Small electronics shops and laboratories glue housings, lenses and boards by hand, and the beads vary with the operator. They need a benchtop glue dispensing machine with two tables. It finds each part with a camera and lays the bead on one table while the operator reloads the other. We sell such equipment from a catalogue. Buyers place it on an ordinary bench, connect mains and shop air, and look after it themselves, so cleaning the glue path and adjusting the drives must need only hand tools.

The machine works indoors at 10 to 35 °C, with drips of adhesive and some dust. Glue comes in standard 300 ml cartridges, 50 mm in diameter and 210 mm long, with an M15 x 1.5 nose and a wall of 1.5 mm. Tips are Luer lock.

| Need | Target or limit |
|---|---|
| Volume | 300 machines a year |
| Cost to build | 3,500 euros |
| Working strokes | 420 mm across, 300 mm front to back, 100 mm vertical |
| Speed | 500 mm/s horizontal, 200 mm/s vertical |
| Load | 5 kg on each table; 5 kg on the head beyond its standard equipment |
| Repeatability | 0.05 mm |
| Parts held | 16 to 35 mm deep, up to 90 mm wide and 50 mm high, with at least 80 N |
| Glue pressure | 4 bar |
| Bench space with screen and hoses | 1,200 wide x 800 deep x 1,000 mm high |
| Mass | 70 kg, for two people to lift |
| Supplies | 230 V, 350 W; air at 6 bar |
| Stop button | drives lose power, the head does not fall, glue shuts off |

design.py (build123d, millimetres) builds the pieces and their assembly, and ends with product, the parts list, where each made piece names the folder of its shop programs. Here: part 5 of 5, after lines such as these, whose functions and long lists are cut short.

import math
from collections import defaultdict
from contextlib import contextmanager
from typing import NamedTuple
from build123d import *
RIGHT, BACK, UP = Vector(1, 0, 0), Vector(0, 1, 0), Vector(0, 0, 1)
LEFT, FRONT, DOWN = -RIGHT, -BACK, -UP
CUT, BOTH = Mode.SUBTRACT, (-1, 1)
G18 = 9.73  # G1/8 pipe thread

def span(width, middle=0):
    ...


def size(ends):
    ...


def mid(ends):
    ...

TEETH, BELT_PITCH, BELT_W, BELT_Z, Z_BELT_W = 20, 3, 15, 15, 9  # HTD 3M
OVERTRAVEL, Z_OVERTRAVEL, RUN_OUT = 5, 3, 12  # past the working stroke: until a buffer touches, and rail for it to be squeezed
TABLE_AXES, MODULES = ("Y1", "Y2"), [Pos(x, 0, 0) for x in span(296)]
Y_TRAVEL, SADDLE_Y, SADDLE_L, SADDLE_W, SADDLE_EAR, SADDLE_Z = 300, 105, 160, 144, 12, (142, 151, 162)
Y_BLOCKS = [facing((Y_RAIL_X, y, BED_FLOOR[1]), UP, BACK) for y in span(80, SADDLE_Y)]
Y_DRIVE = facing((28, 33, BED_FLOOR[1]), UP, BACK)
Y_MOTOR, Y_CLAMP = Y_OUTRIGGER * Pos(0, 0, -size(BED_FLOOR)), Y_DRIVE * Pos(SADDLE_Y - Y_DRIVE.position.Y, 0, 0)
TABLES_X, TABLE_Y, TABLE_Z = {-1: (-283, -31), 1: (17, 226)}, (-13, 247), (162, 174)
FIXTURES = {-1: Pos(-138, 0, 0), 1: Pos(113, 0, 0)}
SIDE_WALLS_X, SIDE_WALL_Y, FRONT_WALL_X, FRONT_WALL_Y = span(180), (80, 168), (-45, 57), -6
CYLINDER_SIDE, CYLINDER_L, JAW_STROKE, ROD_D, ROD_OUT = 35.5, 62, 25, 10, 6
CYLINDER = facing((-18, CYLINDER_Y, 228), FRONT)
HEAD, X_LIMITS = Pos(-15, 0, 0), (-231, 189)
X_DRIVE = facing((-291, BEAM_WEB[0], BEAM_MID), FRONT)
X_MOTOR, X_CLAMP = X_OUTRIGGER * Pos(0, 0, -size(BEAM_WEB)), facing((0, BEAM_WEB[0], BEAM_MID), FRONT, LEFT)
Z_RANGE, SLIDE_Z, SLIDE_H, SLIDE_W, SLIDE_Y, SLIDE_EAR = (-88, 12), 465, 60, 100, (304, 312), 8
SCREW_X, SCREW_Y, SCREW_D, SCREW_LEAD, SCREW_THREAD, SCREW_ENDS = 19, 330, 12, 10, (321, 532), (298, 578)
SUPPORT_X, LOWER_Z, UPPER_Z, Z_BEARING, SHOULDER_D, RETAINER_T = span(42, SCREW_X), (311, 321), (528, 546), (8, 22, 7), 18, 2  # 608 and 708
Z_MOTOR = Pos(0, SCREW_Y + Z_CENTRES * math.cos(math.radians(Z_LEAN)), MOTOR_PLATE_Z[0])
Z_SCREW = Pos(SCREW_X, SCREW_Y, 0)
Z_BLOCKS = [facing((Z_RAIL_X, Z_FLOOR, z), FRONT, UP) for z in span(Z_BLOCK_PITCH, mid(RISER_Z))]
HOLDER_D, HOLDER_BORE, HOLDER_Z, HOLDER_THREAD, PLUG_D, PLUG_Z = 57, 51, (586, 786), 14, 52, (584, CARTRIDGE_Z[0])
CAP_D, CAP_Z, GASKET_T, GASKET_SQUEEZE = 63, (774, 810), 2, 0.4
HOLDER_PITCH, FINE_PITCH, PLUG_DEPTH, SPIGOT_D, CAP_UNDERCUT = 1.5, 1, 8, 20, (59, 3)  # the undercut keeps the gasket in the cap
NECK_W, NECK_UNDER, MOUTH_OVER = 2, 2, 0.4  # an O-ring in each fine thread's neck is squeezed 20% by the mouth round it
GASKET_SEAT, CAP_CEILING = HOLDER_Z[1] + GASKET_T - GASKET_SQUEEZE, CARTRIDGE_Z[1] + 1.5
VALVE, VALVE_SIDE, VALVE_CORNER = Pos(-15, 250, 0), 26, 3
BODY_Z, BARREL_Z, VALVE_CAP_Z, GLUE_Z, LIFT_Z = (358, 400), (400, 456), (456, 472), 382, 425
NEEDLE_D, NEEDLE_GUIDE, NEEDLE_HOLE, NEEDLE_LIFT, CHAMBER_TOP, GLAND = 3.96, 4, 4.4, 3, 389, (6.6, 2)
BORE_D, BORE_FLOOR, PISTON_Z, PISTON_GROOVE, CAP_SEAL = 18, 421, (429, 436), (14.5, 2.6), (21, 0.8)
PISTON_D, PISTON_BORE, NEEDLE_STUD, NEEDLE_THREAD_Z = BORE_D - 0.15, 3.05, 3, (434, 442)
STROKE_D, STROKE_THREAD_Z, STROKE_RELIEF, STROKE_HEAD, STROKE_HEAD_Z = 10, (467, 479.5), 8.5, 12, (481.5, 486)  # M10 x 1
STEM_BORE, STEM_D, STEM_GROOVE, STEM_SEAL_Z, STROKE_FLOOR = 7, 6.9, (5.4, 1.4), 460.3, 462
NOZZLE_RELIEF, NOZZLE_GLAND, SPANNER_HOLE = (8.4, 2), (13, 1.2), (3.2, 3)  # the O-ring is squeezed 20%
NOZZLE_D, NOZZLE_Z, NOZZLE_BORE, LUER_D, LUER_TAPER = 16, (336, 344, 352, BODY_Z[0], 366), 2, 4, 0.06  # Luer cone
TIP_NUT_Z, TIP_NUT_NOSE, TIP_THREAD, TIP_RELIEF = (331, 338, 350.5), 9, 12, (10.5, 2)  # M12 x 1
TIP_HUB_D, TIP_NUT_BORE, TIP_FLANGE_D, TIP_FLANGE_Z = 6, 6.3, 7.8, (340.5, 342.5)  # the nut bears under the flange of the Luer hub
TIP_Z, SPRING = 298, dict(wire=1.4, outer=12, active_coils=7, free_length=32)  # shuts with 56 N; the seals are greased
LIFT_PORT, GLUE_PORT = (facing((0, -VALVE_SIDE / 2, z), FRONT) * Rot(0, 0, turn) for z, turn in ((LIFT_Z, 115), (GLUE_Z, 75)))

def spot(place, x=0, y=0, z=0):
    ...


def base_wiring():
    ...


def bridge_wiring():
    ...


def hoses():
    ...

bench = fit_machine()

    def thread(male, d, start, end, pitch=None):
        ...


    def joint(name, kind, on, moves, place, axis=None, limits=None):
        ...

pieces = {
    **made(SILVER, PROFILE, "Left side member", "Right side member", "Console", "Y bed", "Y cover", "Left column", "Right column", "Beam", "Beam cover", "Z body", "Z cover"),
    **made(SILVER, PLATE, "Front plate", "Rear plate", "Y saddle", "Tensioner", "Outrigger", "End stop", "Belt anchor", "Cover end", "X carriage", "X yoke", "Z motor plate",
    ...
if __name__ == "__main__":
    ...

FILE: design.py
    for piece, threads in {
        "Holder tube": [thread(True, HOLDER_D, HOLDER_Z[1] - HOLDER_THREAD, HOLDER_Z[1], HOLDER_PITCH), thread(False, PLUG_D, HOLDER_Z[0] + NECK_W, HOLDER_Z[0] + PLUG_DEPTH, FINE_PITCH)],
        "Holder base": [thread(True, PLUG_D, HOLDER_Z[0] + NECK_W, PLUG_Z[1], FINE_PITCH), thread(False, SPIGOT_D, PLUG_Z[0] + NECK_W, PLUG_Z[1], FINE_PITCH)],
        "Outlet adapter": [thread(True, SPIGOT_D, PLUG_Z[0] + NECK_W, PLUG_Z[1], FINE_PITCH)],
        "Holder cap": [thread(False, HOLDER_D, CAP_Z[0], GASKET_SEAT - CAP_UNDERCUT[1], HOLDER_PITCH)],
        "Nozzle": [thread(True, G18, NOZZLE_Z[3] + NOZZLE_RELIEF[1], NOZZLE_Z[4]), thread(True, TIP_THREAD, NOZZLE_Z[1], NOZZLE_Z[2] - TIP_RELIEF[1], FINE_PITCH)],
        "Tip nut": [thread(False, TIP_THREAD, TIP_FLANGE_Z[1], TIP_NUT_Z[2], FINE_PITCH)],
        "Valve body": [thread(False, G18, BODY_Z[0] + NOZZLE_GLAND[1], NOZZLE_Z[4] + 2)],
        "Valve needle": [thread(True, NEEDLE_STUD, *NEEDLE_THREAD_Z)],
        "Valve cap": [thread(False, STROKE_D, STROKE_FLOOR + 1.5 * FINE_PITCH, VALVE_CAP_Z[1], FINE_PITCH)],
        "Stroke screw": [thread(True, STROKE_D, *STROKE_THREAD_Z, FINE_PITCH)],
    }.items():
        pieces[piece]["threads"] = threads

    # From buffer to buffer; the controller keeps to the working strokes of 420, 300 and 100
    x_range = span(size(X_LIMITS) + 2 * OVERTRAVEL, mid(X_LIMITS) - HEAD.position.X)
    y_range, z_range = (-OVERTRAVEL, Y_TRAVEL + OVERTRAVEL), span(size(Z_RANGE) + 2 * Z_OVERTRAVEL, mid(Z_RANGE))
    belt_axes = [("Y1", MODULES[0] * Y_MOTOR, MODULES[0] * Y_DRIVE, "Y belt-1"), ("Y2", MODULES[1] * Y_MOTOR, MODULES[1] * Y_DRIVE, "Y belt-2"), ("X", X_MOTOR, X_DRIVE, "X belt-1")]
    product = {
        "name": "Benchtop dual-table vision glue dispenser",
        "yearly": 300,
        "pieces": pieces,
        "bodies": bench.bodies,
        "joins": bench.joins,  # set screws have thread locker and the piston has sealant on its stud
        "joints": [
            joint("X", "slide", "frame", "X carriage", HEAD * X_CLAMP, RIGHT, x_range),
            *[joint(axis, "slide", "frame", f"{axis} table", module * Y_BLOCKS[0], BACK, y_range) for axis, module in zip(TABLE_AXES, MODULES)],
            joint("Z", "slide", "X carriage", "Z slide", HEAD * Z_BLOCKS[0], UP, z_range),
            joint("valve", "slide", "Z slide", "valve needle", HEAD * VALVE * Pos(0, 0, PISTON_Z[0]), UP, (0, NEEDLE_LIFT)),
            *[joint(f"{axis} jaw", "slide", f"{axis} table", f"{axis} jaw", FIXTURES[s] * CYLINDER, BACK, (0, JAW_STROKE)) for s, axis in zip(BOTH, TABLE_AXES)],
            *[joint(f"{axis} {part}", "hinge", "frame", f"{axis} {part}", place) for axis, motor, idler, _ in belt_axes for part, place in (("rotor", motor), ("idler", idler))],
            joint("Z screw", "hinge", "X carriage", "Z screw", HEAD * Z_SCREW * Pos(0, 0, UPPER_Z[1])),
            joint("Z rotor", "hinge", "X carriage", "Z rotor", HEAD * Z_MOTOR),
        ],
        # The jaws stop at the ends of their cylinders.
        "stops": [{"joint": axis, "at": at, "between": list(pair)} for axis, at, *pair in (
            *[(TABLE_AXES[k // 2], y_range[k % 2], f"Buffer-{k + 1}", f"Y end plate-{k + 1}") for k in range(4)],
            ("X", x_range[0], "Buffer-5", "Left column-1"), ("X", x_range[1], "Buffer-6", "End stop-1"), ("Z", z_range[0], "Buffer-7", "Z end plate-1"), ("Z", z_range[1], "Buffer-8", "End stop-2"),
            ("valve", 0, "Valve needle-1", "Nozzle-1"), ("valve", NEEDLE_LIFT, "Valve needle-1", "Stroke screw-1"))],
        "couples": [
            *[{"follows": f"{axis} rotor", "drive": axis, "ratio": (360 if axis == "X" else -360) / (TEETH * BELT_PITCH), "between": [f"Pulley-{k}", f"Belt clamp-{k}"], "belt": belt} for k, (axis, _, _, belt) in enumerate(belt_axes, 1)],
            *[{"follows": f"{axis} idler", "drive": f"{axis} rotor", "between": [f"Idler-{k}", f"Pulley-{k}"], "belt": belt} for k, (axis, _, _, belt) in enumerate(belt_axes, 1)],
            {"follows": "Z screw", "drive": "Z", "ratio": -360 / SCREW_LEAD, "between": ["Ball screw-1", "Ball nut-1"], "unit": True},
            {"follows": "Z rotor", "drive": "Z screw", "between": ["Z motor pulley-1", "Screw pulley-1"], "belt": "Z belt-1"},
        ],
        "springs": [{"copy": "Valve spring-1", "from": ["valve needle", list(spot(HEAD * VALVE, z=PISTON_Z[1]))], "to": ["Z slide", list(spot(HEAD * VALVE, z=BARREL_Z[1]))]}],
        # Motors: 1.2 N m at rest, 0.6 at 500 rpm, 0.4 at 1200 rpm. Valve: rated at 5 bar, peak at 6. Jaws: rated at 3 bar, peak at their regulator's limit of 4; throttles set their speed.
        "drives": [
            *[{"joint": axis, "by": [f"Motor case-{k}", f"Motor shaft-{k}"], "rated": 60, "peak": 120, "speed": 500} for k, (axis, *_) in enumerate(belt_axes, 1)],
            {"joint": "Z", "by": ["Z motor case-1", "Z motor shaft-1"], "rated": 220, "peak": 600, "speed": 200, "brake": True},
            {"joint": "valve", "by": ["Valve cylinder-1", "Valve piston-1"], "rated": 120, "peak": 145, "speed": 100},
            *[{"joint": f"{axis} jaw", "by": [f"Jaw cylinder-{k}", f"Jaw cylinder rod-{k}"], "rated": 94, "peak": 125, "speed": 100} for k, axis in enumerate(TABLE_AXES, 1)],
        ],
        "tools": [{"on": "Dispensing tip-1", "at": list(spot(HEAD * VALVE, z=TIP_Z)), "payload_kg": 5},
                  *[{"on": f"{side} table-1", "at": [mid(TABLES_X[s]), SADDLE_Y, TABLE_Z[1]], "payload_kg": 5} for s, side in zip(BOTH, ("Left", "Right"))]],
        # 230 V, 2 A: fused inlet - rocker - terminal strip - logic supply, and through the contactor to the motor supply.
        # Earth: inlet - earth bar on the bare floor; one wire a terminal to each supply, the rear panel, the frame and the console. Decks, cross plates and beds are bonded by their screws, in seats masked from anodising.
        # 36 V, 5.9 A: motor supply - four drivers of 4.2 A and 50 V, never switched on this side. Drivers 1 to 4 feed the X, Y1, Y2 and Z motors (2.8 A).
        # 24 V, 4.5 A: logic supply - motion controller, panel computer, safety relay and interface board (fuse 2 A).
        # The stop button's two contacts hold the safety relay. Two of its contacts in series hold the contactor, and the third feeds the board's rail for brake and valves:
        # at a stop the drives lose power, the brake closes, the air is dumped, the needle shuts, and the bistable jaw valves stay as they are.
        # The reset button goes to the relay's monitored reset through the contactor's mirror contact; the controller then homes, and waits for a start button.
        # Board inputs: Y1, Y2 and X home by leads of their own, Z home by the head cable (their plug housings go on after threading), both start buttons, purge, and the relay's rail.
        # Board outputs: brake (head cable, which branches at the Z home switch), ring light, dispense and dump valves (air box cable), four jaw coils (deck chains), start lamps; the fan runs on the board's supply.
        # Board plugs: JST VH for the supply, XH for loads, PH for home switches and buttons, Micro-Fit for the relay; like plugs have like pins.
        # Air: filter - dump valve - manifold - a regulator each for cartridge, dispense solenoid and jaws.
        # Ethernet: controller to computer, and camera (powered by it) to computer.
        "cables": base_wiring() + bridge_wiring() + hoses(),
        "order": bench.order,
        "show": [
            {"move": {"Y1": 245, "X": -140, "Y2 jaw": JAW_STROKE}, "seconds": 1},
            {"move": {"Z": -64}, "seconds": 0.4},
            {"move": {"valve": NEEDLE_LIFT}, "seconds": 0.1},
            {"move": {"X": -70, "Y2 jaw": 0}, "seconds": 0.8, "steady": True},
            {"move": {"valve": 0}, "seconds": 0.1},
            {"move": {"Z": 0}, "seconds": 0.4},
            {"move": {"X": 105, "Y1": 0, "Y2": 245}, "seconds": 1},
            {"move": {"Z": -64, "Y1 jaw": JAW_STROKE}, "seconds": 0.4},
            {"move": {"valve": NEEDLE_LIFT}, "seconds": 0.1},
            {"move": {"X": 165}, "seconds": 0.8, "steady": True},
            {"move": {"valve": 0}, "seconds": 0.1},
            {"move": {"Z": 0, "Y1 jaw": 0}, "seconds": 0.4},
            {"move": {"X": 0, "Y2": 0}, "seconds": 1},
        ],
        "carries": [{"on": ["Left table-1"], "newtons": 50}, {"on": ["Right table-1"], "newtons": 50}],
        "spec": {
            "grams": 61500,
            "volts": 230, "watts": 350,
            "loads": [{"in": "Holder tube-1", "bar": 6}, {"in": "Valve cylinder-1", "bar": 6},
                      {"on": "Front wall-1", "newtons": 190, "way": list(FRONT), "at": list(spot(FIXTURES[-1], CYLINDER.position.X, FRONT_WALL_Y, CYLINDER.position.Z))}],
            "flows": [{"of": "glue", "bar": 4, "in": list(spot(HEAD * VALVE * GLUE_PORT, z=-9)), "out": list(spot(HEAD * VALVE, z=NOZZLE_Z[0] + 2)), "open": {"valve": NEEDLE_LIFT}, "shut": {"valve": 0}, "bore": 1}],
        },
    }
